Hello,

We build inspection equipment and sell it through dealers to grid operators. Their switch rooms are checked on foot, and the rounds get skipped. We want a wheeled patrol robot that drives along the switchgear by laser scanner and reads meters, lamps and hot spots with a zoom camera and a thermal camera. We expect to sell 100 a year.

It has to pass a 550 mm gap, turn round in a 1 m aisle and stay under 950 mm high wherever the cameras point. Keep it under 50 kg. It should patrol at 0.5 m/s and cross 15 mm door sills. The rooms are dusty, at 0 to 40 °C.

The cameras must look in any direction round the robot without unwinding, and from straight down to straight up. A half turn round the robot may take 4 s, and a stored view must come back within 0.2°. Leave 0.5 kg for a later sensor beside them.

It runs on 24 V, draws 105 W on average and must patrol for 5 hours, then recharge within 4. Our dock has three sprung contacts one above another, 16 mm apart, the middle one 235 mm above the floor. The outer two give 10 A; the middle one signals docking. The robot also carries our computer, 320 x 200 x 82 mm and 5.4 kg.

People will be about. A touch at either end must stop it, and closing gaps must follow ISO 13854. Someone will lean on the camera head or the scanner with 100 N, and the front must take 330 N against a wall. A dead robot must roll away by hand, and a fitter must be able to change the battery without lifting the robot.

We have an ordinary machine, sheet-metal and plastics shop, with outside firms for castings, mouldings, extrusions, gears, rubber, electronics and coating.

Regards

---

## What the sill, the aisle and a leaning hand ask

My mass budget is 37 kg, but the pieces as laid out add up to about 42.5 kg, so I size for that: 417 N, or 104 N a wheel. At a friction of 0.8 the wheels can push 333 N, which matches the 330 N at the front. The hand's 100 N is the worst load on the camera drives.

Five hours at 105 W is 525 Wh. I use only 85 % of the battery, so it needs 618 Wh. A lithium iron phosphate pack of 25.6 V and 25 Ah holds 640 Wh.

## Four driven wheels, no castors

Two driven wheels and two castors would turn easily, but the castors would carry half the weight over a 15 mm sill. Below about 140 mm diameter they need more push than the driven pair can grip. Two such castors with 40 mm of trail sweep 440 mm of the width and leave no room for a low chassis between them.

So all four wheels are driven, 200 mm in diameter, and the robot turns by running its sides at different speeds. Its corners sweep a radius of 432 mm.

Turning on the spot scrubs the tyres. Each grips with 83 N, and with 380 mm wheelbase and 388 mm track the driving share is 58 N, or 5.8 N m; a wheel that carries 8 % more than its quarter needs 6.3 N m. Lifting one wheel over the sill takes 104 N x 53 mm = 5.5 N m. A 60 W brushless motor gives 0.19 N m x 50 x 0.8 = 7.6 N m through a 50:1 planetary reducer, and 0.63 m/s at 3,000 rpm. Each has a power-off brake.

The reducer carries no wheel load. A C45 axle runs in two 6004 bearings in a turned 6061 housing, whose spigot sits in the chassis wall. The rims are sand-cast A356, turned and broached, with bonded rubber tyres.

## A bent tub with the drives end to end

Each gearmotor reaches 129 mm in from the wall. Two of them end to end set the chassis width at 286 mm, with 28 mm between their tails. The battery lies between the axles and slides out to the left through the 180 mm between the tyres.

A welded tube frame would need a separate floor, and machining after welding to bring four axle seats into line. I use a tub of 3 mm 5052 sheet instead, laser-cut and bent, with 2 mm end walls. One flat blank places all four seats, and the floor cools the motor drivers. Nested pieces get 0.5 mm of play a side for bends and coating.

The computer stands above the battery on a tray with six rubber buffers. It leaves through the tail, between the deck's posts. An 80 mm fan in the tail panel blows in through a washable filter that snaps off from outside, and the air leaves by the vents in the end walls and the open roofs of the wheel wells. Blowing out, the fan would draw the rooms' dust in by all these gaps.

## Holding the cameras against a hand

A plain 5:1 belt drive on a 0.4 N m stepper would hold only 2 N m, and that only under current: 9 N at the hood's rear corner would turn the head. Both axes therefore use a single-start worm and a 50-tooth bronze wheel, behind a 2:1 belt. The lead angle of 3.6° holds without power or a brake.

The motor gives 0.15 N m at 1,000 rpm; x 2 x 50 x 0.4 that is 6 N m at the peak, and I rate the axis at 4. The tilt needs about 0.8 N m with the extra 0.5 kg at the windows. The pan runs at 60°/s, so a half turn takes just over 3 s.

The mesh is shimmed to at most 0.04 mm of play. At the wheel's 25 mm radius that is 0.09°, and an encoder on each output resolves 0.02°.

Two 6805 bearings, 30 mm between centres, carry each hollow spindle. A push at the top of the head, 820 mm above the floor when it looks steeply down, puts about 1.4 kN on the upper pan bearing, against a static rating of some 2.6 kN.

Forward, the same push makes 82 N m against 79 N m of weight, and two wheels lift. So a skid of bent 3 mm sheet hangs under each bumper beam, 320 mm from the middle and 25 mm above the floor, clear of a sill. It catches a tipping robot: 417 N x 0.32 m = 133 N m, or about 115 N m once the robot leans on it.

## One arm beside the head

A fork would hold the head on both sides. But the arm with its tilt drive is 133 mm deep, so a centred head in a fork would still sweep about 210 mm on that side. One cast A356 arm does the job and leaves the head's far side open for a driver.

The head housing is a length of extrusion, closed by end plates on foam gaskets. At its nearest the hood passes 37 mm from the scanner and 38 mm from the antennas; a finger needs 25 mm. The hood ends level with the face plate, behind the wiper: 24 mm longer, it would leave the wiper under 20 mm at its side and 12 mm at its roof. A corner of the arm's cover passes the turret's rear wall at about 28 mm; with that wall 10 mm further back it would be 18 mm. Beside the arm it runs at a steady 5.3 mm, or 3.6 mm at its screw heads. That gap never closes, but the hood's edges sweep across the arm's like shears, which is to be tested with a finger probe. The tilt must stall at about 2 N m, which leaves room for stiff grease at 0 °C, and back off. With the head's own 0.8 N m behind it, that is 2.8 N m / 0.055 m = 51 N on a finger at the arm's edge.

## The scanner stands on metal, not on its cover

The scanner's four posts pass through 14 mm holes in the plastic turret and are screwed through the deck to a channel under it. A lean of 100 N at the scanner's top, 235 mm above the deck, is 24 N m. At an estimated 2,700 N m/rad the scanner pitches 0.5° and the posts, which move 0.8 mm of their 2 mm of room, stay clear of the turret.

## Stopping on touch

The controller holds the robot to 0.5 m/s, and rangers slow it to 0.3 m/s near anything. After contact it needs 5 mm to switch, 3 mm for a 10 ms delay and 9 mm to brake at 0.5 g: 17 mm. The front edge is 25 mm deep and gives three quarters of that, 18.8 mm. The robot reverses at 0.15 m/s, which takes 9 mm, but a turn at 30° a second moves its corners at 0.23 m/s, which takes 13 mm. The tail's 18 mm edge gives 13.5 mm. Both run round the corners.

A pressed edge removes the drivers' enables and closes the brakes by wire. The stop button on the deck also cuts the supply of all seven drives. A key switch in the tail frees the brakes of a dead robot, with the charge that the battery holds back. Without that charge the brakes would stay shut, so a socket below the switch takes an outside 24 V pack; the brakes need 1 A.

The front beam is 3 mm sheet. With 330 N on 60 mm of its flange, 14 mm above the shelf, it sees about 50 MPa.

## Covers for a hundred robots a year

The white shells are vacuum-formed ABS, which needs only one-sided tools, with draft on every wall. Flat trims are laser-cut. At this volume I see no case for injection moulds.

## Leads that turn with the head

A capsule slip ring passes power, CAN and Ethernet through the pan spindle, so the pan has no end. The tilt leads run through the tilt spindle's 14 mm bore and only twist; a pin in a groove stops the tilt just past 90° each way. The wheel motors' leads stay in the tub, below the tray, apart from network and antenna leads.

## Building and servicing

End walls and wheel drives go into the tub first, then drivers, battery guide, tray and computer. The deck is built on the bench with turret and scanner, and the pan drive is screwed down through it. Ends, bumpers, wheels and side shells follow, then arm and head.

To change the battery, a fitter takes three screws out of the left dark panel and four out of the door. The battery plugs itself into a floating socket. A lid behind the turntable bares the pan's board and stepper.

## Check against the brief

- Width: met, 474 of 550 mm over the safety edges. Turning in 1 m: met, 863 mm. Height: met, 820 of 950 mm with the head aimed steeply down.
- Mass: met at about 42.5 of 50 kg, though over my own budget.
- Speed: met on a clear way, 0.5 m/s by the controller's limit; within 0.6 m of anything it drops to 0.3 m/s, so narrow aisles are to be tested. In a 1 m aisle, with 263 mm each side, it misses 0.5 m/s until the front edge is deeper. Sills: met on torque; grip to be tested.
- Camera range: met, though the two rod antennas stand in the view toward the rear corners and the whip antenna in that toward the front left one, and straight down the cameras look at the robot's own top. Half turn: met, just over 3 of the 4 s; the tilt needs just over 4.5 s from straight down to straight up. Stored view: met at the axes, about 0.11° each and 0.16° of the 0.2° together; the robot's own stopping error is to be tested.
- Extra 0.5 kg: met, at most 0.8 of the 2 N m at which the tilt is to stall. Four M4 holes in the head's underside, 129 by 80 mm apart, carry the sensor; up to 140 x 120 x 50 mm, it stays inside the hood's sweep. Its lead needs a gland in the back plate, to be drilled once the sensor is chosen.
- Average draw of 105 W: an estimate, to be tested. Running time: not shown; on that estimate a new battery gives 5.2 h, only 4 % over the 5 h. An ageing or cold battery soon uses up that margin, so a larger pack has to be worked out, and the buyer asked for how many years the 5 h must hold.
- Recharge: met, about 3 of the 4 h, with 2.8 A of the 10 feeding the robot. Computer: met, 226 mm wide over its ears, with 230 mm between the posts. Dock contacts: met in height and spacing, but the robot's strips lie 16.5 mm behind the face of the tail edge, so the dock's contacts must reach in past it; whether they do is still to be asked of the buyer.
- 330 N on the front: met in the beam's flange, about 50 MPa against a yield of at least 160 MPa; the end wall behind it is to be tested.
- 100 N on the scanner: to be tested.
- 100 N on the head: missed at the worst place. At the hood's rear corner, 213 mm from the pan axis, a push puts 850 N on the worm wheel. If one tooth takes it all, that is about 200 MPa, which may pass the bronze's yield, and the worm's small 626 bearing gets the same 850 N as thrust, more than it should; to be tested. Slip clutches of 6 N m on both axes must hold the worm wheels' load to 240 N; from 28 N at that corner a hand then turns the head, and the encoders find its view again. Room for their springs and linings on the spindle, which wheel, spacers and encoder ring now fill, and a slip that stays steady in the gear grease have to be worked out. The skids catch the robot forward and back; sideways the tyres' outer edges hold only 417 N x 0.216 m = 90 N m against the push's 82 N m; to be tested.
- Stopping on touch: to be tested from 0.3 m/s, where the front has under 2 mm in hand, and at the tail's corners in a turn, where under 1 mm is left and a slower turn or a deeper edge has to be worked out; missed from 0.5 m/s, if the rangers overlook someone, for the robot then needs 5 + 5 + 26 = 36 mm. The front edge must be 60 mm deep but no wider than now, to give 45 mm; turning then takes up to 934 mm. At that depth foam only 16 mm high would fold, so a taller profile has to be worked out, with a rail and a flange that leave the grille and the foot rangers free. The long sides have no edge and need one; how it gets past the wheels and still through the 550 mm gap has to be worked out too. A toe that slips under an end's edge, 84 mm above the floor, meets the skid only in the middle 78 mm and a tyre at the sides, and only the foot rangers guard it; a guard ahead of the tyres has to be worked out and tested.
- ISO 13854: met for a finger, about 28 mm at the closest closing gap, between the arm's cover and the turret's rear wall, and 37 mm round the camera head; the wiper swings clear in front of the hood. Missed for a hand, which needs 100 mm: wider gaps, or a pan that stalls and backs off before it hurts, must be worked out before release.
- Dead robot: met in layout, with the battery's reserve or an outside 24 V pack; pushing effort to be tested. Battery change: met in layout.
- Dust: to be tested; the head has gaskets, but the chassis, with its open vents and wheel-well roofs, relies on the fan's filtered air to keep dust out. 40 °C: to be tested, with the filter in. 0 °C: to be tested, for the grease and for the battery's capacity and charging.
- 100 a year: the processes suit it; not costed.

The model that follows doesn't have the slip clutches, the deeper front edge, the side edges, the guards ahead of the tyres or the cure for gaps that can crush a hand yet. I won't release it without them.

design.py (build123d, millimetres) builds the pieces and their assembly, and ends with product, the parts list, where each made piece names the folder of its shop programs. Its other words: bodies: what moves as one, the first standing still; joins: how the copies of a body hold; joints: a tree, each at 0 in the pose drawn; couples: gears, screws, belts and cables; rolls: how it runs on the floor; cables: drawn only; order: each copy with the way it comes from, and how far; show: about six seconds of the product at work; along: threaded on before the wire is fixed; bends: pressed aside as the other moves; yearly: how many are made in a year; spec: the ratings, loads, sizes and flows of such a product; drives: what moves each axis; tools: tool points with their payload. Part 1 of 5:

FILE: design.py
"""Substation inspection robot: four driven wheels, a laser scanner, and a two-camera head on a pan and tilt arm."""
import functools
import math

from build123d import *


BOTH = (1, -1)
BEND_R = {1.5: 2, 2: 3, 3: 4}  # inside bend radius by sheet thickness
THIN, SHEET, THICK = 1.5, 2, 3
PITCH = {3: 0.5, 4: 0.7, 5: 0.8, 6: 1.0}  # ISO 261, coarse
CLEAR = {3: 3.4, 4: 4.5, 5: 5.5, 6: 6.6}  # ISO 273, medium
NUT_HOLE = {3: 4.2, 4: 5.4, 5: 6.4, 6: 8.7}  # self-clinching nuts
STANDOFF_HOLE = {3: 4.2, 4: 7.1}  # self-clinching standoffs
SUNK = {3: 6.8, 4: 9.1, 5: 11.3}  # countersinks for ISO 10642
LEAD_IN = 0.5
EDGE_BREAK = 0.3  # on cut edges of sheet that a hand meets; drawn square
NEST_PLAY, NEST_LEAD_IN = 0.5, 4  # a side, where one bent piece goes into another: two bends of 0.2 and the coat. Cut corners lead it in, and the screws spring its flanges home
KEY_GRIP = 0.03  # keyways in shafts are P9
RING_GRIP = 0.01  # seats for outer rings are M7

# Wheels
AXLE_Y, AXLE_Z = 190, 100
TYRE_D, TYRE_FROM, TYRE_TO, TYRE_SHOULDER = 200, 20, 82, 8  # along the axle, from the tub wall
GROOVES, GROOVE_PITCH, GROOVE_W, GROOVE_DEPTH = 4, 11, 3, 2.5
RIM_D, RIM_WALL, WEB_FROM, WEB_TO = 180, 3, 63, 67
WEB_HOLES, WEB_HOLE_D, WEB_HOLE_R = 6, 46, 56
HUB_D, HUB_FROM, HUB_TO, CAP_RECESS, CAP_SEAT, CAP_TO, LOCK_WASHER_T = 40, 48, 78, 11, 84, 92, 0.9
AXLE_D, AXLE_END, COLLAR_D, DRIVE_BORE, DRIVE_DEPTH, AXLE_HOLLOW = 20, 75.5, 25, 12, 28, (11.5, 44)
WHEEL_KEY, WHEEL_KEY_L, WHEEL_KEY_AT, WHEEL_KEY_SEAT, WHEEL_KEY_TOP = 6, 22, 61, 6.5, 12.8  # DIN 6885 A 6 x 6
DRIVE_KEY, DRIVE_KEY_TOP, DRIVE_KEY_END = 4, 7.8, 19  # DIN 6885 4 x 4
WHEEL_BEARING, WHEEL_BEARINGS_AT, REDUCER_SPIGOT = (20, 42, 12), (1.2, 25), 1  # 6004; the reducer's spigot enters their seat and leaves them 0.2 of end play
WHEEL_SEAL, WHEEL_SEAL_AT = (25, 35, 7), 38  # DIN 3760
CARTRIDGE_D, CARTRIDGE_L, CARTRIDGE_FLANGE_D, CARTRIDGE_FLANGE, CARTRIDGE_SPIGOT, CARTRIDGE_PCD, REDUCER_PCD = 48, 45, 76, 7, 2.8, 67, 64
WHEEL_RATIO = 50  # turning on the spot takes up to 6.3 N m a wheel

# Chassis
TUB_X, TUB_Y, TUB_BOTTOM, TUB_TOP = 143, 300, 55, 210
FLOOR = TUB_BOTTOM + THICK
BULKHEAD_DEPTH, VENTS, VENT_PITCH, VENT_W, VENT_H, VENT_Z = 38, 12, 13, 8, 22, 113
POST, POST_X, POST_Y = 12, 121, 240  # the computer slides out to the tail between the posts
DECK, DECK_Y, DECK_FLANGE_BOTTOM, DECK_FLANGE_Y, DECK_END_BOTTOM = 408, 325.2, 315, 248, 360
NOSE_Y, NOSE_BACK, SKIRT = 327, 200, 132
NOSE_NOTCH = (-293, 365)  # the end frame passes the heads of the scanner beam's screws
PANEL_X, PANEL_T, TAIL = 139, 3, NOSE_Y + THIN
PANEL_HOLES = [(x, z) for x in (-100, 0, 100) for z in (154, 394)] + [(s * 130, z) for s in BOTH for z in (196, 278, 358)] + [(x, 146) for x in (-90, -30, 30, 90)] + [(s * 125, 157) for s in BOTH]
HATCH_W, HATCH_H, HATCH_Z = 236, 216, 274
RANGER_X, RANGER_Z, RING_D, RING_H = 86, 326, 32, 3.5
PORT_Z, PORT_W, PORT_H = 214, 22, 10
WING_Y, WING_TOP, WING_BOTTOM, LIP_TOP = 195, 214, 182, 304
RAIL_Y, RAIL_W, BUFFER_X, BUFFER_Y, BUFFER_H = 210, 28, 124, 190, 15
TRAY_X, TRAY_FRONT, TRAY_BACK, TONGUE_X, TONGUE_Y, TRAY_LIP = 136, -215, 225, 104, -296, 14
TRAY = TUB_TOP + BUFFER_H + SHEET
BATTERY, BATTERY_PLAY, STRAP_FROM, STRAP_TO, STRAP_FOOT = (255, 144, 118), 0.5, -115, 65, 21  # it slides out to the left, between the wheels
DOORWAY_PLAY, DOOR_Y, DOOR_TOP, DOOR_LIP, PAD_Y, PAD_T, PAD_SQUEEZED = 1.5, 88, 181, 14, 52, 4, 2.7
BATTERY_X, BATTERY_MIDDLE = PAD_SQUEEZED - TUB_X + BATTERY[0] / 2, FLOOR + BATTERY[2] / 2
BATTERY_PLUG, BATTERY_PLUG_RISE = (10, 40, 14), 6  # off the middle, so that the battery goes in one way up only
COMPUTER, COMPUTER_Y = (200, 320, 82), 60
DRIVER, DRIVER_Y, CONVERTER_AT, GUARD_AT, ROUTER_Y, IMU_Y = (130, 70, 28), -258, (-35, 126), (70, 126), 200, -150
POWER_BOARD, POWER_BOARD_Y, AXIS_BOARD, PAN_BOARD_Y, BOARD_T, BOARD_EDGE = (200, 110), -236, (80, 56), 158, 1.6, 4.5
POWER_PLUGS = {"battery": (84, 44), "rear drives": (26, 44), "front drives": (14, 44), "rear control": (-22, 47), "front control": (-45, 47), "battery data": (-64, 47), "computer": (-78, 47), "converter": (64, -10), "pan": (-32, 30),
               "front left brake": (-82, 38), "front right brake": (-73, 38), "rear left brake": (-64, 38), "rear right brake": (-55, 38),
               "tail right foot": (92, 8), "tail right drop": (92, -4), "tail edge": (92, -15), "docked": (92, -25), "right lamp": (92, -35),
               "fan": (-92, 32), "tail left foot": (-92, 20), "tail left drop": (-92, 8), "release": (-92, -6), "left lamp": (-92, -35),
               "left ranger": (-84, -47), "left drop": (-72, -47), "left foot": (-60, -47), "scanner": (-20, -47), "speaker": (12, -36), "air": (23, -36),
               "edge": (30, -47), "right foot": (46, -47), "right drop": (58, -47), "right ranger": (70, -47), "stop": (83, -47)}
AXIS_PLUGS = {"stepper": (20, 22), "encoder": (-2, 22), "lamp": (-22, 22), "supply": (20, -22), "onward": (4, -22), "microphone": (-18, -22), "network in": (-35.5, -6), "network out": (-35.5, 6)}
CHARGE_Z, CHARGE_BLOCK, CHARGE_STRIP, CHARGE_PITCH, CHARGE_STUD_X, CHARGE_STUD_L = 235, (144, 50, 12), (120, 12, 3), 16, 48, 25  # the strips stand beyond the switches
CHARGE_SLEEVE, CHARGE_POCKET = (4.3, 7, 11), 1.1  # the sleeve is 0.1 longer than the block is thick under a strip, so no nut presses on plastic
WASHER_T, SPRING_WASHER_T, NUT_H, LUG_T, LUG_REACH, LUG_H = 0.8, 0.5, 3.2, 0.8, 8, 10  # M4
FAN_AT, FAN_HOLES, FAN_T, SWITCH_AT, RELEASE_AT, PACK_AT = (-50, 322), 71.5, 25, (70, 322), (20, 362), (20, 326)
FILTER_T, FILTER_H = 2, 10  # the fan blows in through it; its frame lies under the heads of the fan's screws

# Bumper
SHELF_Z, BEAM_X, BEAM_TOP, FLANGE_TOP = 77, 218, 131, 100
EDGE_X, EDGE_Z, EDGE_H = 237, 92.5, 16
EDGE_RAIL, RAIL_WALL, RAIL_MOUTH = (15, 7), 1.5, 7  # the edge's own C rail
LONG_RAIL, CORNER_RAIL = (416, 5, 93), (22, 2, 11)  # length, screws and their pitch
# The rangers slow the robot to 0.3 m/s within 0.6 m of anything; it reverses at 0.15 m/s, and turns at 30 degrees a second, which is 0.23 m/s at a corner.
# With 5 to switch, 10 ms and 0.5 g it then stops in 17, in 9 and in 13; the edges give by three quarters of their depth, round the corners too
NOSE_BUMPER = (THICK, -340, 25)  # sheet, face of the flange, depth of the edge
TAIL_BUMPER = (SHEET, -334, 18)
GRILLE_Y, GRILLE_X, GRILLE_FOOT_X, GRILLE_BOTTOM, GRILLE_STEP, GRILLE_SLOTS, GRILLE_PITCH = -330, 128, 155, 97, 108, 11, 16
EYE_X, EYE_Y, FOOT_RANGER_X, DROP_X = 86, -320, 146, 185  # the drop sensors look down on the wheel tracks
SKID_X, SKID_FOOT, SKID_SCREW_X, SKID_Y, SKID_W, SKID_Z = 36, 60, 50, 320, 24, 25  # 10 above a sill

# Shells
WALL, SHELL_R, DRAFT, TUMBLEHOME = 3, 8, 3, 5
TOP_RIM = DECK + 0.3  # turret and hump bear on their pillars, not on their trimmed rims
SIDE_X, SIDE_RIM, ARCH_R, FLARE_R, FLARE_T = 226, 145.8, 112, 128, 6
RECESS, BROW = (-200, 288), (-304, 376)
SIDE_OUTLINE = [(-305, 100, 15), (305, 100, 15), (305, 200, 200), (294, 292, 60), (248, 351, 22), (100, 338, 200), (-80, 326, 60), (-215, 402, 40), (-272, 402, 30), (*BROW, 22), (*RECESS, 45), (-305, 188, 70)]
DARK_OUTLINE = [(-290, 160), (290, 160), (290, 195, 20), (262, 252, 20), (85, 321, 10), (-236, 237, 20), (-290, 186, 20)]
DARK_WINDOW = [(-104, 236, 2), (100, 236, 4), (58, 291, 4)]
DARK_BOTTOM, DARK_T, FLARE_ANGLES = 180, 2, (40, 158)
FLAP_TOP = 190  # on the left, the shell between the arches comes off with the dark panel
BROW_TRIM = [(-192, 292, 5), (-104, 308, 5), (-104, 322, 5), (-222, 388, 8), (-268, 388, 5), (-268, 368, 8), (-208, 316, 30)]
SIDE_HOLES = [(s * y, z) for y, z in ((150, 241), (120, 292)) for s in BOTH]
DARK_HOLES = SIDE_HOLES[:3]
LAMP_X, LAMP_Z, LAMP_W, LAMP_H = 184, 336, 28, 38
ANTENNA_X, ANTENNA_Y, ANTENNA_SHELF, ANTENNA_TIP = 188, 186, 302, 790  # 38 clear of the hood's sweep, for the rods sway
ANTENNA_COLLAR, ANTENNA_SET, ANTENNA_BRACKET_W = 350, 12, 50
STOP_X, STOP_Y, WHIP_TIP = 118, -280, 733
TURRET_X, TURRET_FRONT, TURRET_BACK, TURRET_TOP, TURRET_SHOULDER, TURRET_SCREW_X, TURRET_SCREW_Z = 85, -320, -138, 500.5, 475, 62, 475  # the arm's cover passes 28 behind it
TURRET_ROOF = 2.5  # its least; nothing is fitted to it, and there is room for the sheet's whole 5
HUMP_X, HUMP_FRONT, HUMP_BACK, HUMP_TOP, HUMP_HOLE, HUMP_SEAM, SEAM_W = 138, -124, 285, 451, 88, 62, 0.6
SCANNER_Y, SCANNER_W, SCANNER_DEPTH, SCANNER_TOP = -280, 68, 60, 643  # at any pan and tilt the hood stays 37 from scanner and bracket; a finger needs 25, ISO 13854
SCANNER_BACK = SCANNER_Y + SCANNER_DEPTH / 2
SCANNER_BASE, SCANNER_POST_D, SCANNER_POST_HOLE = 505, 10, 14  # it stands on a beam under the deck, and doesn't touch the turret
SCANNER_FOOT = SCANNER_BASE + THICK
SCANNER_BEAM_Y, SCANNER_BEAM_W, SCANNER_BEAM_WINDOW, SCANNER_BEAM_PITCH, SCANNER_POST_X, SCANNER_POST_Y = SCANNER_Y + 1, 56, 18, 36, 24, 16
POD_X, POD_Z, POD, POD_WALL, POD_SCREW = 73, 568, (46, 84, 46), 2.4, 33
POD_LEAD, TURRET_LEAD, GROMMET_HOLE = (POD_X, 585), (16, -222), 13  # the pod's plugs pass the grommets

# Worm drive, the same for pan and tilt: z along the axis from the mounting face, x along the worm
BLOCK, BLOCK_L, SPIGOT_D, SPIGOT_H, BLOCK_BOLTS, BLOCK_LIP_D = 60, 42, 52, 4, 48, 33.5
AXIS_BEARING, AXIS_BEARINGS_AT, AXIS_SEAL = (25, 37, 7), (-39, -9), (30, 37, 4)  # 6805
CASE_END, CASE_BORE, CASE_MOUTH, CASE_LID_BORE, DOWEL_DEPTH = -66, 55.6, -19.5, 35, 6  # block, lid and carrier shut the mesh in with its grease
CLIP_D, CLIP_BORE, CLIP_T, CLIP_GAP, CLIP_GROOVE = 39, 33, 1.5, 8, 1.6  # a single-turn spiral ring, which has no lugs, in the groove of DIN 472, 37
FLANGE_D, FLANGE_BACK, FLANGE_FACE, FLANGE_PCD, PILOT_D, PILOT_H, SPINDLE_BORE, SPINDLE_END, ABUTMENT_D = 50, 4.5, 12, 40, 20, 2, 14, -84, 28
TILT_RANGE, LIMIT_PAST, LIMIT_R, LIMIT_PIN, LIMIT_GRIP, LIMIT_GROOVE, LIMIT_DEPTH = 90, 4, 22, 3, 0.03, 3.4, 3  # a pin in the tilt flange runs in a groove of the spigot
GEAR_BORE, GEAR_HUB, GEAR_HUB_TOP, GEAR_D, GEAR_W = 22, 36, -43, 53, 10
GEAR_KEY, GEAR_KEY_H, GEAR_KEY_L, GEAR_KEY_AT, GEAR_KEY_SEAT, GEAR_KEY_TOP = 6, 4, 22, -56, 8.5, 13.8  # the hubs have the keyway of DIN 6885-1; the low key of DIN 6885-3 leaves the hollow spindle its wall
LOCKNUT_D, LOCKNUT_H, LOCKNUT_AT = 20, 9, -74  # KMK 4, M20 x 1; it clamps encoder ring, wheel, inner rings and inner spacer against the spindle's shoulder
ENCODER_D, ENCODER_HUB, RING_T, READER_AT, ROTOR_D, ROTOR_FLATS = 49, 34, 5, -78, 12, 10
LOCKNUT_R, LOCKNUT_SLOT, FORK_PLAY = 16, (4, 2), 0.3
MODULE, TEETH, BACKLASH, WORM_PITCH_D, WORM_L, WORM_NECK, WORM_END, GROOVE_TIP = 1, 50, 0.03, 16, 24, 9, 44, 0.7  # 0.07 degrees of play
GEAR_R, WORM_LEAD, WORM_TIP, WORM_ROOT = MODULE * TEETH / 2, math.pi * MODULE, WORM_PITCH_D / 2 + MODULE, WORM_PITCH_D / 2 - 1.2 * MODULE
WORM_Y, WORM_Z, MESH_SHIM, CUP_T, CUP_TRAVEL, CUP_RELIEF = -GEAR_R - WORM_PITCH_D / 2, -55.5, 0.3, 3, 0.5, (15, 1)
WORM_BEARING, EAR_GAP, EAR_R, CARRIER_FROM, CARRIER_TO, CARRIER_T, CARRIER_TOP = (6, 19, 6), 19, 13, -34, 25, 11, -16  # 626
STEPPER, STEPPER_L, STEPPER_BOLTS, STEPPER_PILOT, BELT_SPAN, PULLEY_AT = 42.3, 40, 31, 22, 39.5, 29.5  # NEMA 17; GT2 belt, 140 long
STEPPER_Y, PULLEY_TEETH, BELT_W, PULLEY_L = WORM_Y - BELT_SPAN, (40, 20), 6, 14.5

# Pan
PAN_ANGLE, TILT_ANGLE = 67, 19
BRIDGE_X, BRIDGE_FOOT, BRIDGE_SCREW_X, BRIDGE_END = 40, 62, 53, 9
MEMBERS_Y, MEMBER_H, MEMBER_FLANGE, MEMBER_HOLES = (100, -36), 42, 23, 14  # the bridge stands on two cross members under the deck
PAN_Z = HUMP_TOP - WALL - THICK
TABLE_D, TABLE_T, TABLE_SKIRT = 206, 6, 4
TABLE_POCKET, TABLE_POCKET_R = (50, 4), 70  # under the side that the arm doesn't stand on
TABLE = PAN_Z + FLANGE_FACE
TILT_Z, ARM_SET = 692, -20

# Arm, in the tilt drive's frame: x forward, y up, z toward the head
ARM_X, ARM_WALL, ARM_FACE, ARM_FLOOR, ARM_RIM, ARM_LAP, ARM_DRAFT, REBATE = 55, 4, 5, 1, -98, 12, 1, 1
ARM_SOLE = TABLE + TABLE_T - TILT_Z
ARM_BOTTOM, FOOT_X, FOOT_T = ARM_SOLE + 5, 73, 10
FACET = ((ARM_X, -2), (34, 55))
ARM_OUTLINE = [(-ARM_X, ARM_BOTTOM, 12), (ARM_X, ARM_BOTTOM, 12), (*FACET[0], 40), (*FACET[1], 24), (-FACET[1][0], FACET[1][1], 24), (-ARM_X, FACET[0][1], 40)]
TILT_BOARD_Y, BOSS_D, BOSS_TOP, FILL_LAMP_Z = -150, 10, -7, -67
COVER_WALL, COVER_PLAY, COVER_R, COVER_DRAFT, COVER_FLAT, COVER_BULGE = 2.5, 0.2, 6.5, 3, -104.5, -128
COVER_STEP, COVER_SCREWS_Y, MICROPHONE_AT = (-32, -62), (-62, -140, -203), (-84, -110)

# Head: x toward the arm, -y along the line of sight
HEAD_X, HEAD_Z, HEAD_FRONT, HEAD_BACK, HEAD_R, HEAD_SIDE, HEAD_ROOF = 72, 41, -100, 104, 5, 4, 2
CORNER_X, CORNER_Z, FACE_T, BACK_T = 65.5, 34.5, 9, 3
GASKET_FREE, GASKET_T, SHIM_D = 1.5, 1, 8  # a shim under each screw stops the squeeze of the foam
FACE = HEAD_FRONT - GASKET_T - FACE_T
EYE_SPAN, EYE_Z, WINDOW_D, GLASS_T, GLASS_BORE, BEZEL_DEPTH, BEZEL_BORE, LENS_D, LENS_T, ORING_SQUEEZED = 57, 3, 46, 3, 40, 3.5, 34, 42, 2, 1.2
LENS_SEAT_D, LENS_SEAT = LENS_D + 0.2, BEZEL_DEPTH + LENS_T + ORING_SQUEEZED  # it centres seal and window before the bezel goes in
HOOD_FRONT, HOOD_BACK, HOOD_TOP, HOOD_BOTTOM, HOOD_R = FACE, 118, 50.5, 27, 8  # it ends behind the wiper
HOOD_PLAY = 0.2  # a side: room for the powder on hood and housing
HOOD_X = HEAD_X + HOOD_PLAY + THIN
LID_Y, LID_L, LID_H, LID_HOLE, PLUG_D, PLUG_T, LID_SLOT_AT, LID_SLOT = -26, 128, 52, 48, 51, 1, (-64, 11), (16, 4)
WIPER_X, WIPER_Z, WIPER_L, BLADE_H, BLADE_PRESS = 57, -25, 62, 5, 0.25
CAMERA_FLOOR, CAMERA_TRAY_X, CAMERA_TRAY_END, ZOOM_BACK, THERMAL_BACK = -31, 47, -6, -10, -25


def tan(degrees):
    return math.tan(math.radians(degrees))


def polar(r, degrees):
    return r * math.cos(math.radians(degrees)), r * math.sin(math.radians(degrees))


def seat(point, normal, across=None):
    """A place on a face, with z pointing out of it."""
    return Plane(origin=point, x_dir=across, z_dir=normal).location


def within(frame, places):
    return [frame * p for p in places]


def behind(places, grip):
    """The same places on the far side of a stack, facing the other way."""
    return [p * Pos(0, 0, -grip) * Rot(180, 0, 0) for p in places]


def four(x, y, z, normal=(0, 0, 1), centre=(0, 0)):
    return [seat((centre[0] + a * x, centre[1] + b * y, z), normal) for a in BOTH for b in BOTH]


UP, DOWN, FORE, AFT, RIGHT, LEFT = (0, 0, 1), (0, 0, -1), (0, -1, 0), (0, 1, 0), (1, 0, 0), (-1, 0, 0)
ENDS = [Location(), Rot(0, 0, 180)]
WHEELS = [seat((s * TUB_X, y, AXLE_Z), (s, 0, 0), (0, s, 0)) for y in (-AXLE_Y, AXLE_Y) for s in BOTH]
SIDE = Plane(origin=(SIDE_X + SKIRT * tan(TUMBLEHOME), 0, 0), x_dir=AFT, z_dir=(1, 0, tan(TUMBLEHOME)))
PAN = Rot(0, 0, PAN_ANGLE)
PAN_DRIVE = Pos(0, 0, PAN_Z) * Rot(0, 0, 180)
TILT_DRIVE = PAN * seat((ARM_SET, 0, TILT_Z), LEFT, FORE)
HEAD = PAN * Pos(ARM_SET - FLANGE_FACE - HEAD_X, 0, TILT_Z) * Rot(-TILT_ANGLE, 0, 0)
HEAD_FLANGE = seat((HEAD_X, 0, 0), LEFT, FORE)
WORM_AXIS, STEPPER_AXIS = seat((0, WORM_Y, WORM_Z), RIGHT, AFT), seat((CARRIER_TO, STEPPER_Y, WORM_Z), RIGHT, AFT)


def on_side(y, z, out=0, side=1):
    """A place on the leaning face of a side shell."""
    x, y, z = SIDE.from_local_coords((y, z, out))
    return seat((side * x, y, z), (side * SIDE.z_dir.X, 0, SIDE.z_dir.Z))


def on_slope(a, b, share, height, draft, grow):
    """Point and normal on a drafted wall that stands on the line a to b of an outline."""
    way = (Vector(*b) - Vector(*a)).normalized()
    out = Vector(way.Y, -way.X, 0)
    return Vector(*a) + (Vector(*b) - Vector(*a)) * share + out * grow + Vector(0, 0, height), out + Vector(0, 0, tan(draft))


def lamp_seat(side):
    p, n = on_slope(BROW, RECESS, (BROW[1] - LAMP_Z) / (BROW[1] - RECESS[1]), LAMP_X, DRAFT, (SIDE_X - LAMP_X) * tan(DRAFT))
    return Plane(origin=(side * p.Z, p.X, p.Y), x_dir=(0, RECESS[0] - BROW[0], RECESS[1] - BROW[1]), z_dir=(side * n.Z, n.X, n.Y)).location


def on_cover(y, z, side=1):
    x = ARM_X + REBATE + COVER_PLAY + COVER_WALL + (z - ARM_RIM) * tan(COVER_DRAFT)
    return seat((side * x, y, z), (side, 0, -tan(COVER_DRAFT)))


def board_holes(size, z=0, y=0):
    """At the corners, and on a long board in the middle of each long side too."""
    return [seat((a * (size[0] / 2 - BOARD_EDGE), y + b * (size[1] / 2 - BOARD_EDGE), z), UP) for a in (BOTH if size[0] < 150 else (1, 0, -1)) for b in BOTH]


def flange_x(bumper):
    return EDGE_X - bumper[2] - EDGE_RAIL[1]


def shelf_y(bumper):
    return (bumper[1] - TUB_Y) / 2


def on_shelf(bumper, x):
    return [seat((s * x, shelf_y(bumper), SHELF_Z + bumper[0]), UP, RIGHT) for s in BOTH]


def edge_rails(bumper):
    """The long rail and the two corner rails, each with its place on a flange; x runs along it."""
    return [(LONG_RAIL, seat((0, bumper[1], EDGE_Z), FORE, RIGHT))] + [(CORNER_RAIL, seat((s * flange_x(bumper), shelf_y(bumper), EDGE_Z), (s, 0, 0), AFT)) for s in BOTH]


def rail_holes(rail):
    _, count, pitch = rail
    return [seat(((k - (count - 1) / 2) * pitch, 0, RAIL_WALL), UP) for k in range(count)]


def rail_screws(bumper):
    return [place * hole for rail, place in edge_rails(bumper) for hole in rail_holes(rail)]


# Screw seats: each lies under the head. Those of the nose repeat at the tail, those of the right side on the left.
REDUCER_SCREWS = [seat((*polar(REDUCER_PCD / 2, 45 + 90 * k), CARTRIDGE_FLANGE), UP) for k in range(4)]
CARTRIDGE_SCREWS = [seat((s * CARTRIDGE_PCD / 2, 0, CARTRIDGE_FLANGE), UP) for s in BOTH]
BULKHEAD_SCREWS = [seat((s * TUB_X, -272, 90), (s, 0, 0)) for s in BOTH]
NOSE_X = TUB_X + NEST_PLAY + THIN
NOSE_LOW_SCREWS = [seat((s * NOSE_X, -272, z), (s, 0, 0)) for s in BOTH for z in (150, 190)]
NOSE_HIGH_SCREWS = [seat((s * NOSE_X, y, 332), (s, 0, 0)) for s in BOTH for y in (-210, -236)]
PANEL_SCREWS = [seat((x, -NOSE_Y - PANEL_T, z), FORE) for x, z in PANEL_HOLES]
TAIL_SCREWS = [seat((x, TAIL, z), AFT) for x, z in PANEL_HOLES]
BEAM_SCREWS, TAIL_BEAM_SCREWS = ([seat((s * 122, -TUB_Y - t, z), FORE) for s in BOTH for z in (105, 122)] for t in (THICK, SHEET))
GRILLE_SCREWS = [seat((s * 103, GRILLE_Y - SHEET, 118), FORE) for s in BOTH]
EYES = [seat((s * EYE_X, EYE_Y, SHELF_Z), DOWN, RIGHT) for s in BOTH]
SKID_SCREWS = [seat((s * SKID_SCREW_X, -SKID_Y, SHELF_Z - THICK), DOWN) for s in BOTH]
WING_SCREWS = [seat((TUB_X + THIN, y, 194), RIGHT) for y in (-130, 0, 130)]
DRIVER_SCREWS = four(55, 23, TUB_BOTTOM, DOWN, (0, DRIVER_Y))
BUFFERS = [seat((BUFFER_X, y, TUB_TOP), UP) for y in (-BUFFER_Y, 0, BUFFER_Y)]
TRAY_SCREWS = [end * p * Pos(0, 0, BUFFER_H + SHEET) for end in ENDS for p in BUFFERS]
POST_FEET, POST_HEADS = four(POST_X, POST_Y, TUB_BOTTOM, DOWN), four(POST_X, POST_Y, DECK)
STRAP_SCREWS = four((STRAP_TO - STRAP_FROM) / 2 - 15, BATTERY[1] / 2 + 14, FLOOR + THIN, centre=((STRAP_FROM + STRAP_TO) / 2, 0))
DOOR_SCREWS = [seat((-TUB_X - THIN, a * (DOOR_Y - 6.5), BATTERY_MIDDLE + b * 42), LEFT) for a in BOTH for b in BOTH]
SOCKET_SCREWS = [seat((TUB_X, s * 32, BATTERY_MIDDLE), RIGHT) for s in BOTH]
CONVERTER_EARS, GUARD_EARS = 48, 30
CONVERTER_SCREWS, GUARD_SCREWS = ([seat((x + s * ears, y, FLOOR + 3), UP) for s in BOTH] for (x, y), ears in ((CONVERTER_AT, CONVERTER_EARS), (GUARD_AT, GUARD_EARS)))
COMPUTER_SCREWS = four(107, 130, TRAY + 3, centre=(0, COMPUTER_Y))
ROUTER_SCREWS = [seat((s * 40, ROUTER_Y, DECK), UP) for s in BOTH]
IMU_SCREWS = [seat((s * 24, IMU_Y, DECK - SHEET - 3), DOWN) for s in BOTH]
ANTENNA_SCREWS = [[seat((s * (TUB_X + THICK), ANTENNA_Y - ANTENNA_SET + k * 16, 324), (s, 0, 0)) for k in BOTH] for s in BOTH]
MEMBERS = [Pos(0, y, 0) * end for y, end in zip(MEMBERS_Y, ENDS)]
MEMBER_SCREWS = [seat((s * TUB_X, MEMBER_HOLES, DECK - drop), (s, 0, 0)) for s in BOTH for drop in (18, 36)]
FOOT_BOLTS = [seat((s * BRIDGE_SCREW_X, MEMBER_HOLES, DECK + THICK), UP) for s in BOTH]
BRIDGE_SCREWS = [member * p for member in MEMBERS for p in FOOT_BOLTS]
HUMP_SCREWS, LID_BRIDGE_SCREWS = four(22, 48, HUMP_TOP), [seat((s * 22, 112, HUMP_TOP), UP) for s in BOTH]
HUMP_PILLARS = [seat((s * 70, 205, DECK), UP) for s in BOTH]
HUMP_LID_SCREWS = LID_BRIDGE_SCREWS + within(Pos(0, 0, HUMP_TOP - DECK), HUMP_PILLARS)
TURRET_PILLAR, TURRET_ROOF_SCREW = (seat((0, -178, z), UP) for z in (DECK, TURRET_TOP))
SCANNER_POSTS, SCANNER_POST_FEET, SCANNER_POST_HEADS = (four(SCANNER_POST_X, SCANNER_POST_Y, z, normal, (0, SCANNER_BEAM_Y)) for z, normal in ((DECK, UP), (DECK - 2 * SHEET, DOWN), (SCANNER_FOOT, UP)))
SCANNER_BEAM_SCREWS = [seat((s * TUB_X, SCANNER_BEAM_Y + k * 7, DECK - drop), (s, 0, 0)) for s in BOTH for k in BOTH for drop in (20, 36)]
TURRET_FOOT_SCREWS = [seat((s * 50, SCANNER_BEAM_Y - SCANNER_POST_Y, DECK + SHEET), UP) for s in BOTH]
TURRET_FACE = Plane(origin=(0, TURRET_FRONT, DECK), x_dir=RIGHT, z_dir=(0, -1, tan(DRAFT)))
TURRET_SCREWS = [TURRET_FACE.location * Pos(s * TURRET_SCREW_X, TURRET_SCREW_Z - DECK) for s in BOTH]
SCANNER_SCREWS = four(11, SCANNER_POST_Y, SCANNER_BASE, DOWN, (0, SCANNER_BEAM_Y)) + [seat((s * 24, SCANNER_BACK + THICK, 578), AFT) for s in BOTH]
POD_SCREWS = [seat((POD_X + s * 13, SCANNER_BACK + THICK, POD_Z + s * POD_SCREW), AFT) for s in BOTH]
POD_LEAD_HOLE, TURRET_LEAD_HOLE = seat((POD_LEAD[0], SCANNER_BACK + THICK, POD_LEAD[1]), AFT), seat((*TURRET_LEAD, TURRET_TOP), UP)
SADDLE_H, LANE_Z, WALL_LANE_Z, FLOOR_LANE_X = 6, 278, 356, 32  # ways of the long leads
COMPUTER_SADDLES = [seat((s * COMPUTER[0] / 2, y, LANE_Z), (s, 0, 0), UP) for s in BOTH for y in (-40, 160)]
DECK_SADDLES = [seat((s * (TUB_X - SHEET), y, WALL_LANE_Z), (-s, 0, 0), UP) for s in BOTH for y in (-100, 80)]
TRAY_SADDLES = [seat((s * FLOOR_LANE_X, y, TRAY - SHEET), DOWN, RIGHT) for s in BOTH for y in (-105, COMPUTER_Y)]
CHARGE_BLOCK_SCREWS = [seat((a * 66, NOSE_Y, CHARGE_Z + b * 18), FORE) for a in BOTH for b in BOTH]
FAN_SCREWS = [seat((FAN_AT[0] + a * FAN_HOLES / 2, TAIL + FILTER_T, FAN_AT[1] + b * FAN_HOLES / 2), AFT) for a in BOTH for b in BOTH]
BLOCK_SCREWS = four(BLOCK_BOLTS / 2, BLOCK_BOLTS / 2, 0)
CARRIER_SCREWS = [seat((s * 17, -BLOCK / 2 - CARRIER_T, -29), FORE) for s in BOTH]
CARRIER_DOWELS = [seat((s * 9, -BLOCK / 2, -21), FORE) for s in BOTH]
THRUST_SCREW = seat((CARRIER_FROM, WORM_Y, WORM_Z), LEFT)
PLATE_SCREWS = [seat((CARRIER_TO + THICK, -BLOCK / 2 - CARRIER_T / 2, z), RIGHT) for z in (-21, -37)]
EAR_SCREWS = [seat((CARRIER_TO + THICK, WORM_Y + s * 9.3, WORM_Z - s * 9.3), RIGHT) for s in BOTH]  # these take the worm's thrust
STEPPER_SCREWS = within(STEPPER_AXIS, four(STEPPER_BOLTS / 2, STEPPER_BOLTS / 2, THICK))
READER_POSTS = [seat((s * BLOCK_BOLTS / 2, BLOCK_BOLTS / 2, CASE_END - SHEET), DOWN) for s in BOTH]
SLIP_POST = 10
SLIP_PLATE_AT = READER_AT - BOARD_T - SLIP_POST
SLIP_SCREWS = [seat((*polar(17.5, 30 + 120 * k), SLIP_PLATE_AT - SHEET - 2.5), DOWN) for k in range(3)]
FLANGE_SCREWS = [seat((*polar(FLANGE_PCD / 2, 60 * k), FLANGE_FACE), UP) for k in range(6)]
FLANGE_DOWEL = seat((*polar(FLANGE_PCD / 2, 90), FLANGE_FACE), UP)
LIMIT_HOLE = seat((0, -LIMIT_R, FLANGE_FACE), UP)
FOOT_SCREWS = [seat((s * 65, ARM_SOLE + FOOT_T - 1, z), AFT) for s in BOTH for z in (-8, -68)]
FOOT_DOWELS = [seat((s * 30, ARM_SOLE, -44), FORE) for s in BOTH]
ARM_CABLE_HOLE = seat((0, ARM_SOLE, ARM_SET), FORE)
TILT_BOARD = Pos(0, TILT_BOARD_Y, BOSS_TOP) * Rot(0, 180, 0)
COVER_SCREWS = [on_cover(y, ARM_RIM + ARM_LAP / 2, s) for s in BOTH for y in COVER_SCREWS_Y]
FILL_LAMP = seat(*on_slope(*FACET, 0.42, FILL_LAMP_Z, ARM_DRAFT, (ARM_FACE - FILL_LAMP_Z) * tan(ARM_DRAFT)))
FACE_SCREWS = [seat((a * CORNER_X, FACE, b * CORNER_Z), FORE) for a in BOTH for b in BOTH]
BACK_SCREWS = [seat((a * CORNER_X, HEAD_BACK + GASKET_T + BACK_T, b * CORNER_Z), AFT) for a in BOTH for b in BOTH]
HOOD_SCREWS = [seat((s * HOOD_X, y, 32.5), (s, 0, 0)) for s in BOTH for y in (-70, 70)]
SENSOR_HOLES = four(CORNER_X - 1, 40, -HEAD_Z, DOWN)  # for a later sensor under the head
LID_SCREWS = [seat((-HEAD_X - SHEET, LID_Y + s * (LID_L / 2 - 7), 0), LEFT) for s in BOTH]
CAMERA_TRAY_SCREWS = [seat((s * 7, FACE + FACE_T + SHEET, -20), AFT) for s in BOTH]
CAMERA_SCREWS = [seat((s * EYE_SPAN / 2, y, CAMERA_FLOOR - SHEET), DOWN) for s in BOTH for y in (-60, -35)]
SERVER_SCREWS = [seat((s * 30, HEAD_BACK + GASKET_T + BACK_T, 0), AFT) for s in BOTH]
ZOOM_EYE, THERMAL_EYE = (seat((s * EYE_SPAN / 2, FACE, EYE_Z), FORE) for s in BOTH)
WIPER = seat((WIPER_X, FACE, WIPER_Z), FORE, LEFT)


# Sketch and hole helpers

def shifted(points, by, closed):
    """Each corner moved so that the sides lie further to the left; with the sense of its turn."""
    flat, out = [Vector(p[0], p[1]) for p in points], []
    for k, p in enumerate(flat):
        a = (p - flat[k - 1] if closed or k else flat[1] - p).normalized()
        b = (flat[(k + 1) % len(flat)] - p).normalized() if closed or k < len(flat) - 1 else a
        q = p + Vector(-a.Y - b.Y, a.X + b.X) * (by / (1 + a.dot(b)))
        out.append((q.X, q.Y, a.cross(b).Z))
    return out


def outline(points, grow=0):
    """A closed sketch through corners (x, y), (x, y, radius) or (x, y, -chamfer); one that runs anticlockwise can be grown all round."""
    if grow:
        points = [(x, y, p[2] + math.copysign(1, turn) * grow if len(p) > 2 else 0) for p, (x, y, turn) in zip(points, shifted(points, -grow, True))]
    flat, corners = [Vector(p[0], p[1]) for p in points], []
    for k, p in enumerate(flat):
        size = points[k][2] if len(points[k]) > 2 else 0
        a, b = (flat[k - 1] - p).normalized(), (flat[(k + 1) % len(flat)] - p).normalized()
        half = math.radians(a.get_angle(b)) / 2
        leg = size / math.tan(half) if size > 0 else -size
        corners.append((p + a * leg, p + (a + b).normalized() * (size / math.sin(half) - size) if size > 0 else None, p + b * leg))
    with BuildSketch() as sketch:
        with BuildLine():
            for (_, _, last), (start, middle, end) in zip(corners[-1:] + corners, corners):
                if (start - last).length > 1e-6:
                    Line(last, start)
                if middle is not None:
                    ThreePointArc(start, middle, end)
                elif (end - start).length > 1e-6:
                    Line(start, end)
        make_face()
    face = sketch.face()
    return face if face.normal_at().Z > 0 else -face


def rectangle(x0, x1, y0, y1, corner=0):
    return outline([(x0, y0, corner), (x1, y0, corner), (x1, y1, corner), (x0, y1, corner)])


def folded(points, t, radius=None):
    """The section of a bent sheet: the points run along one face, and the metal lies to their left."""
    r, other = radius or BEND_R[t], shifted(points, t, False)
    near = [(*p, 0 if abs(turn) < 1e-9 else r + t * (turn > 0)) for p, (_, _, turn) in zip(points, other)]
    far = [(x, y, 0 if abs(turn) < 1e-9 else r + t * (turn < 0)) for x, y, turn in other]
    return outline(near + far[::-1])


def prism(sketch, plane, start, end, mode=Mode.ADD, taper=0):
    """Extrudes a sketch along the plane's normal, from start to end."""
    extrude(plane.offset(start) * sketch, abs(end - start), plane.z_dir * math.copysign(1, end - start), taper=taper, mode=mode)


def turn(profile, at=Location(), mode=Mode.ADD):
    """Revolves (radius, z) corners about z."""
    revolve(at * (Plane.XZ * outline(profile)), Axis(at), mode=mode)


def drill(places, d, depth, start=0):
    """Plain holes from start to depth under each seat."""
    with Locations(*within_each(places, Pos(0, 0, -(start + depth) / 2))):
        Cylinder(d / 2, depth - start, mode=Mode.SUBTRACT)


def within_each(places, move):
    return [p * move for p in places]


def tap(places, d, depth, under=0):
    """Blind tapped holes that begin so far under each seat, drilled three pitches deeper."""
    core, deep = (d - PITCH[d]) / 2, depth + 3 * PITCH[d]
    for p in places:
        turn([(0, 0), (d / 2, 0), (d / 2, -depth), (core, -depth), (core, -deep), (0, -deep - core * tan(31))], p * Pos(0, 0, -under), Mode.SUBTRACT)


def countersink(places, d, depth, above=0):
    for p in places:
        turn([(0, above), (SUNK[d] / 2 + above, above), (CLEAR[d] / 2, (CLEAR[d] - SUNK[d]) / 2), (CLEAR[d] / 2, -depth), (0, -depth)], p, Mode.SUBTRACT)


def lead_in(corners):
    """Cuts corners (y, z) off the side flanges of a bent piece."""
    for y, z in corners:
        prism(outline([(y + NEST_LEAD_IN, z), (y, z + NEST_LEAD_IN), (y - NEST_LEAD_IN, z), (y, z - NEST_LEAD_IN)]), Plane.YZ, -NOSE_X, NOSE_X, Mode.SUBTRACT)


def at_both_ends(places):
    return [end * p for end in ENDS for p in places]


ACROSS = Plane(origin=(0, 0, 0), x_dir=RIGHT, z_dir=FORE)  # sketches in x and z; its normal points forward


# Chassis

def make_tub():
    doorway = rectangle(-BATTERY[1] / 2 - DOORWAY_PLAY, BATTERY[1] / 2 + DOORWAY_PLAY, 0, FLOOR + BATTERY[2] + DOORWAY_PLAY, 3)
    with BuildPart() as tub:
        prism(folded([(-TUB_X, TUB_TOP), (-TUB_X, TUB_BOTTOM), (TUB_X, TUB_BOTTOM), (TUB_X, TUB_TOP)], THICK), ACROSS, -TUB_Y, TUB_Y)
        prism(doorway, Plane.YZ, -TUB_X, -TUB_X + THICK + BEND_R[THICK] + 1, Mode.SUBTRACT)
        prism(rectangle(-60, 60, SKIRT + 10, WING_BOTTOM - 4, 12), Plane.YZ, TUB_X - THICK, TUB_X, Mode.SUBTRACT)  # the way to the battery socket's leads
        drill(WHEELS, CARTRIDGE_D + 0.3, THICK)
        drill([w * p for w in WHEELS for p in REDUCER_SCREWS], CLEAR[5], CARTRIDGE_FLANGE + THICK)
        drill([w * p for w in WHEELS for p in CARTRIDGE_SCREWS], NUT_HOLE[4], CARTRIDGE_FLANGE + THICK)
        drill(at_both_ends(BULKHEAD_SCREWS + NOSE_LOW_SCREWS + WING_SCREWS + DRIVER_SCREWS) + SOCKET_SCREWS, CLEAR[4], THIN + NEST_PLAY + THICK)
        drill(POST_FEET, CLEAR[6], THICK)
        drill(CONVERTER_SCREWS + GUARD_SCREWS + STRAP_SCREWS + DOOR_SCREWS, NUT_HOLE[4], 10)
    return tub.part


def make_bulkhead():
    x, back = TUB_X - THICK - NEST_PLAY, -TUB_Y + BULKHEAD_DEPTH
    with BuildPart() as bulkhead:
        prism(folded([(-x, back), (-x, -TUB_Y), (x, -TUB_Y), (x, back)], SHEET), Plane.XY, FLOOR + 5, TUB_TOP)
        prism(rectangle(-x + 12, x - 12, FLOOR + NEST_PLAY, FLOOR + 5), ACROSS, TUB_Y - SHEET, TUB_Y)
        lead_in([(back, FLOOR + 5), (back, TUB_TOP)])
        with BuildSketch(ACROSS.offset(TUB_Y)):
            with Locations((0, VENT_Z)), GridLocations(VENT_PITCH, 0, VENTS, 1):
                SlotOverall(VENT_H, VENT_W, rotation=90)
        extrude(amount=-SHEET, mode=Mode.SUBTRACT)
        prism(rectangle(-116, 116, SKIRT + 10, TUB_TOP - 15, 12), ACROSS, TUB_Y - SHEET, TUB_Y, Mode.SUBTRACT)  # air way
        drill(BULKHEAD_SCREWS + NOSE_LOW_SCREWS, NUT_HOLE[4], 10)
        drill(BEAM_SCREWS, NUT_HOLE[5], 10)
    return bulkhead.part


def make_post():
    length = DECK - SHEET - FLOOR
    with BuildPart() as post:
        turn([(0, 0), (POST / 2, 0), (POST / 2, length), (0, length)])
        tap([seat((0, 0, 0), DOWN), seat((0, 0, length), UP)], 6, 16)
    return post.part


def make_deck():
    with BuildPart() as deck:
        prism(folded([(TUB_X, DECK_FLANGE_BOTTOM), (TUB_X, DECK), (-TUB_X, DECK), (-TUB_X, DECK_FLANGE_BOTTOM)], SHEET), ACROSS, -DECK_Y + 3, DECK_Y - 3)
        prism(rectangle(-TUB_X + 6, TUB_X - 6, -DECK_Y, DECK_Y), Plane.XY, DECK - SHEET, DECK)
        for s in BOTH:  # the end frames lap over the flanges here
            for y, z in ((DECK_FLANGE_Y, DECK_END_BOTTOM), (TUB_Y, DECK - 16)):
                prism(rectangle(s * y, s * 400, 0, z, 8), Plane.YZ, -TUB_X, TUB_X, Mode.SUBTRACT)
        prism(rectangle(-46, 41, MEMBERS_Y[1] + 2, MEMBERS_Y[0] - 2, 3), Plane.XY, DECK - SHEET, DECK, Mode.SUBTRACT)  # the pan drive hangs through
        prism(rectangle(-55, 55, -220, -196, 11), Plane.XY, DECK - SHEET, DECK, Mode.SUBTRACT)  # cable way under the turret
        with BuildSketch(Plane.XY.offset(DECK)):  # windows under hump and turret
            with Locations((0, -166)), GridLocations(108, 0, 2, 1):
                RectangleRounded(40, 36, 12)
            with Locations((0, 35)), GridLocations(194, 0, 2, 1):
                RectangleRounded(54, 110, 12)
            with Locations((0, 160)), GridLocations(172, 0, 2, 1):
                RectangleRounded(74, 62, 12)
            with Locations((0, -88)):
                RectangleRounded(130, 46, 12)
            with Locations((0, 244)):
                RectangleRounded(170, 46, 12)
        extrude(amount=-SHEET, mode=Mode.SUBTRACT)
        drill(POST_HEADS, CLEAR[6], SHEET)
        drill([seat((STOP_X, STOP_Y, DECK), UP)], 22.3, SHEET)  # IEC 60947-5-1
        drill([seat((-STOP_X, STOP_Y, DECK), UP)], 12.3, SHEET)
        drill(at_both_ends(NOSE_HIGH_SCREWS) + sum(ANTENNA_SCREWS, []) + HUMP_PILLARS + [TURRET_PILLAR], NUT_HOLE[4], 6)
        drill(BRIDGE_SCREWS, CLEAR[5], 6)
        drill(IMU_SCREWS + board_holes(AXIS_BOARD, DECK, PAN_BOARD_Y), NUT_HOLE[3], 6)
        drill(ROUTER_SCREWS + SCANNER_POSTS + SCANNER_BEAM_SCREWS + TURRET_FOOT_SCREWS + [member * p for member in MEMBERS for p in MEMBER_SCREWS], CLEAR[4], 2 * SHEET)
    return deck.part


def make_cross_member():
    """Carries the pan bridge out to the deck's flanges; y from its web."""
    x, top = TUB_X - SHEET - NEST_PLAY, DECK - SHEET
    with BuildPart() as member:
        prism(folded([(-x, MEMBER_FLANGE), (-x, 0), (x, 0), (x, MEMBER_FLANGE)], SHEET), Plane.XY, top - MEMBER_H, top - 8)
        prism(folded([(MEMBER_FLANGE, top), (0, top), (0, top - MEMBER_H)], SHEET), Plane.YZ, -x + 8, x - 8)
        lead_in([(MEMBER_FLANGE, top - 8)])
        drill(FOOT_BOLTS, NUT_HOLE[5], THICK + 2 * SHEET)
        drill(MEMBER_SCREWS, NUT_HOLE[4], 2 * SHEET + NEST_PLAY)
    return member.part


def make_scanner_beam():
    """A channel under the deck, with a web beside each row of the scanner's posts; it carries them out to the deck's flanges, at 2700 N m/rad."""
    x, top, half = TUB_X - SHEET - NEST_PLAY, DECK - SHEET, SCANNER_BEAM_W / 2
    front, back, low = SCANNER_BEAM_Y - half, SCANNER_BEAM_Y + half, top - MEMBER_H
    with BuildPart() as beam:
        prism(folded([(back, low), (back, top), (front, top), (front, low)], SHEET), Plane.YZ, -x + 8, x - 8)
        for end in ENDS:
            prism(Pos(0, SCANNER_BEAM_Y) * end * folded([(-x, -NEST_PLAY), (-x, -half), (x, -half), (x, -NEST_PLAY)], SHEET), Plane.XY, low, top - 8)
        lead_in([(SCANNER_BEAM_Y, top - 8)])
        for s in BOTH:  # room for the nuts of stop button and whip
            prism(rectangle(s * 62, s * 200, front + 10, back - 10, 10), Plane.XY, top - SHEET, top, Mode.SUBTRACT)
        drill([seat((k * SCANNER_BEAM_PITCH, front, top - MEMBER_H / 2), FORE) for k in range(-3, 4)], SCANNER_BEAM_WINDOW, SCANNER_BEAM_W)
        drill(SCANNER_POST_FEET, CLEAR[4], SHEET)
        drill(TURRET_FOOT_SCREWS + SCANNER_BEAM_SCREWS, NUT_HOLE[4], 3 * SHEET)
    return beam.part


def make_end_frame():
    x, (notch_y, notch_z) = NOSE_X, NOSE_NOTCH
    with BuildPart() as frame:
        prism(folded([(-x, -NOSE_BACK), (-x, -NOSE_Y), (x, -NOSE_Y), (x, -NOSE_BACK)], THIN), Plane.XY, SKIRT, DECK)
        prism(rectangle(-NOSE_BACK - 58, -NOSE_BACK + 20, SKIRT - 20, TUB_TOP - 5, 12), Plane.YZ, -x, x, Mode.SUBTRACT)  # clears the wheel cartridges
        prism(rectangle(notch_y, 0, notch_z, DECK + 20, 6), Plane.YZ, -x, x, Mode.SUBTRACT)
        lead_in([(-NOSE_BACK, notch_z), (-NOSE_BACK, TUB_TOP - 5)])
        prism(rectangle(-HATCH_W / 2, HATCH_W / 2, HATCH_Z - HATCH_H / 2, HATCH_Z + HATCH_H / 2, 12), ACROSS, NOSE_Y - THIN, NOSE_Y, Mode.SUBTRACT)
        drill(NOSE_LOW_SCREWS + NOSE_HIGH_SCREWS, CLEAR[4], THIN)
        drill(PANEL_SCREWS, NUT_HOLE[3], PANEL_T + THIN)
    return frame.part


RANGERS = [seat((s * RANGER_X, -NOSE_Y - PANEL_T, RANGER_Z), FORE) for s in BOTH]
MAIN_SWITCH, RELEASE_SWITCH, PACK_SOCKET = (seat((x, TAIL, z), AFT, RIGHT) for x, z in (SWITCH_AT, RELEASE_AT, PACK_AT))


def make_front_panel():
    with BuildPart() as panel:
        prism(rectangle(-PANEL_X, PANEL_X, SKIRT + 0.5, DECK - 0.5, 5), ACROSS, NOSE_Y, NOSE_Y + PANEL_T)
        prism(rectangle(-PORT_W / 2, PORT_W / 2, PORT_Z - PORT_H / 2, PORT_Z + PORT_H / 2, 2), ACROSS, NOSE_Y, NOSE_Y + PANEL_T, Mode.SUBTRACT)
        drill(PANEL_SCREWS, CLEAR[3], PANEL_T)
        drill(RANGERS, 20.3, PANEL_T)
    return panel.part

def make_tail_panel():
    with BuildPart() as panel:
        prism(rectangle(-PANEL_X, PANEL_X, SKIRT + 0.5, DECK - 0.5, 5), ACROSS, -TAIL, -NOSE_Y)
        with BuildSketch(ACROSS.offset(-NOSE_Y)):
            for k in range(-3, 4):
                with Locations((FAN_AT[0], FAN_AT[1] + 10 * k)):
                    SlotOverall(round(2 * math.sqrt(38**2 - (10 * k) ** 2)), 6)
            with Locations((0, CHARGE_Z)), GridLocations(2 * CHARGE_STUD_X, 0, 2, 1):  # clear of the strips' studs and lugs
                SlotCenterToCenter(2 * CHARGE_PITCH, 2 * LUG_REACH + 8, rotation=90)
        extrude(amount=-THIN, mode=Mode.SUBTRACT)
        drill(TAIL_SCREWS, CLEAR[3], THIN)
        drill(CHARGE_BLOCK_SCREWS, CLEAR[4], THIN)
        drill(FAN_SCREWS, CLEAR[4], FILTER_T + THIN)
        drill([MAIN_SWITCH], 22.3, THIN)
        drill([RELEASE_SWITCH, PACK_SOCKET], 16.3, THIN)
    return panel.part


def between_screws(z):
    """Cuts a flange on the tub wall back to the height z between its screws."""
    for a, b in zip(WING_SCREWS, WING_SCREWS[1:]):
        prism(rectangle(a.position.Y + 16, b.position.Y - 16, 0, z, 10), Plane.YZ, TUB_X - THICK - SHEET, TUB_X + THIN, Mode.SUBTRACT)


def make_wing():
    """Roof of the wheel wells; its lip carries the side shell."""
    lip = SIDE.offset(-WALL)
    top = lip.from_local_coords((0, LIP_TOP))
    knee = top.X + (top.Z - WING_TOP + THIN) * tan(TUMBLEHOME)
    with BuildPart() as wing:
        prism(folded([(TUB_X + THIN, WING_BOTTOM), (TUB_X + THIN, WING_TOP - THIN), (knee, WING_TOP - THIN), (top.X, top.Z)], THIN), ACROSS, -WING_Y, WING_Y)
        for s in BOTH:
            prism(outline([(s * WING_Y, 250), (s * WING_Y, LIP_TOP + 1), (s * 132, LIP_TOP + 1)]), lip, -THIN - 1, 1, Mode.SUBTRACT)
            prism(rectangle(s * 146, s * 400, 0, WING_TOP - 12, 10), Plane.YZ, TUB_X, TUB_X + THIN, Mode.SUBTRACT)
        prism(rectangle(-106, 106, 230, 288, 15), lip, -THIN - 1, 1, Mode.SUBTRACT)
        prism(rectangle(TUB_X + 16, knee - 16, -85, 85, 12), Plane.XY, WING_TOP - THIN, WING_TOP, Mode.SUBTRACT)  # between the wheels
        between_screws(WING_TOP - 12)
        drill(WING_SCREWS, CLEAR[4], THIN)
        drill([on_side(y, z) for y, z in SIDE_HOLES], NUT_HOLE[4], WALL + THIN + 1)
    return wing.part


def make_tray_rail():
    x = TUB_X - THICK
    with BuildPart() as rail:
        prism(folded([(x, WING_BOTTOM), (x, TUB_TOP), (x - RAIL_W, TUB_TOP)], SHEET), ACROSS, -RAIL_Y, RAIL_Y)
        between_screws(TUB_TOP - 14)
        drill(WING_SCREWS + BUFFERS, NUT_HOLE[4], 10)
    return rail.part


def make_tray():
    under = TRAY - SHEET
    with BuildPart() as tray:
        prism(folded([(-TRAY_X, under + TRAY_LIP), (-TRAY_X, under), (TRAY_X, under), (TRAY_X, under + TRAY_LIP)], SHEET), ACROSS, -TRAY_BACK, -TRAY_FRONT)
        prism(outline([(-TONGUE_X, TRAY_FRONT), (-TONGUE_X, TONGUE_Y, 6), (TONGUE_X, TONGUE_Y, 6), (TONGUE_X, TRAY_FRONT)]), Plane.XY, under, TRAY)
        with BuildSketch(Plane.XY.offset(under)):
            with Locations((0, COMPUTER_Y)), GridLocations(0, 145, 1, 2):
                RectangleRounded(190, 130, 12)
            with Locations((0, -155)):
                RectangleRounded(196, 46, 12)  # cable way
            with Locations((0, -105)), GridLocations(148, 0, 2, 1):
                RectangleRounded(44, 28, 10)
            with Locations((0, POWER_BOARD_Y)):
                RectangleRounded(170, 78, 12)  # air under the board
        extrude(amount=SHEET, mode=Mode.SUBTRACT)
        drill(TRAY_SCREWS, CLEAR[4], SHEET)
        drill(COMPUTER_SCREWS, NUT_HOLE[4], 6)
        drill(board_holes(POWER_BOARD, TRAY, POWER_BOARD_Y), STANDOFF_HOLE[3], SHEET)
    return tray.part


def make_battery_door():
    """Its pads hold the battery in its socket; on a battery that is turned round or over it doesn't shut."""
    x, under = -TUB_X - THIN, TUB_BOTTOM - THIN
    with BuildPart() as door:
        prism(folded([(x, DOOR_TOP), (x, under), (x + DOOR_LIP, under)], THIN), ACROSS, -DOOR_Y, DOOR_Y)
        drill(DOOR_SCREWS, CLEAR[4], THIN)
    return door.part


def make_battery_strap():
    """A tunnel that guides the battery to its socket."""
    y, top, middle, length = BATTERY[1] / 2 + BATTERY_PLAY, FLOOR + BATTERY[2] + BATTERY_PLAY, (STRAP_FROM + STRAP_TO) / 2, STRAP_TO - STRAP_FROM
    with BuildPart() as strap:
        prism(folded([(-y - STRAP_FOOT, FLOOR), (-y, FLOOR), (-y, top), (y, top), (y, FLOOR), (y + STRAP_FOOT, FLOOR)], THIN), Plane.YZ, STRAP_FROM, STRAP_TO)
        with BuildSketch(Plane.XY.offset(top)):
            with Locations((middle, 0)):
                RectangleRounded(length - 30, BATTERY[1] - 24, 10)
        extrude(amount=THIN, mode=Mode.SUBTRACT)
        with BuildSketch(ACROSS):
            with Locations((middle, BATTERY_MIDDLE)):
                RectangleRounded(length - 30, BATTERY[2] - 26, 10)
        extrude(amount=y + THIN, both=True, mode=Mode.SUBTRACT)
        drill(STRAP_SCREWS, CLEAR[4], THIN)
    return strap.part


def make_battery_pad():
    """Squeezed by a third behind the door, it takes up the scatter of battery and bends."""
    with BuildPart() as pad:
        prism(rectangle(-45, 45, -9, 9, 2), Plane.XY, 0, PAD_T)
    return pad.part


def make_antenna_bracket():
    """It has a hole for either side of the robot."""
    with BuildPart() as bracket:
        prism(folded([(TUB_X, 332), (TUB_X, ANTENNA_SHELF - THICK), (ANTENNA_X + 13, ANTENNA_SHELF - THICK)], THICK), ACROSS, -ANTENNA_BRACKET_W / 2, ANTENNA_BRACKET_W / 2)
        drill(within(Pos(0, ANTENNA_SET - ANTENNA_Y, 0), ANTENNA_SCREWS[0]), CLEAR[4], THICK)
        drill([seat((ANTENNA_X, s * ANTENNA_SET, ANTENNA_SHELF), UP) for s in BOTH], 16.3, THICK)  # M16 antenna base
    return bracket.part
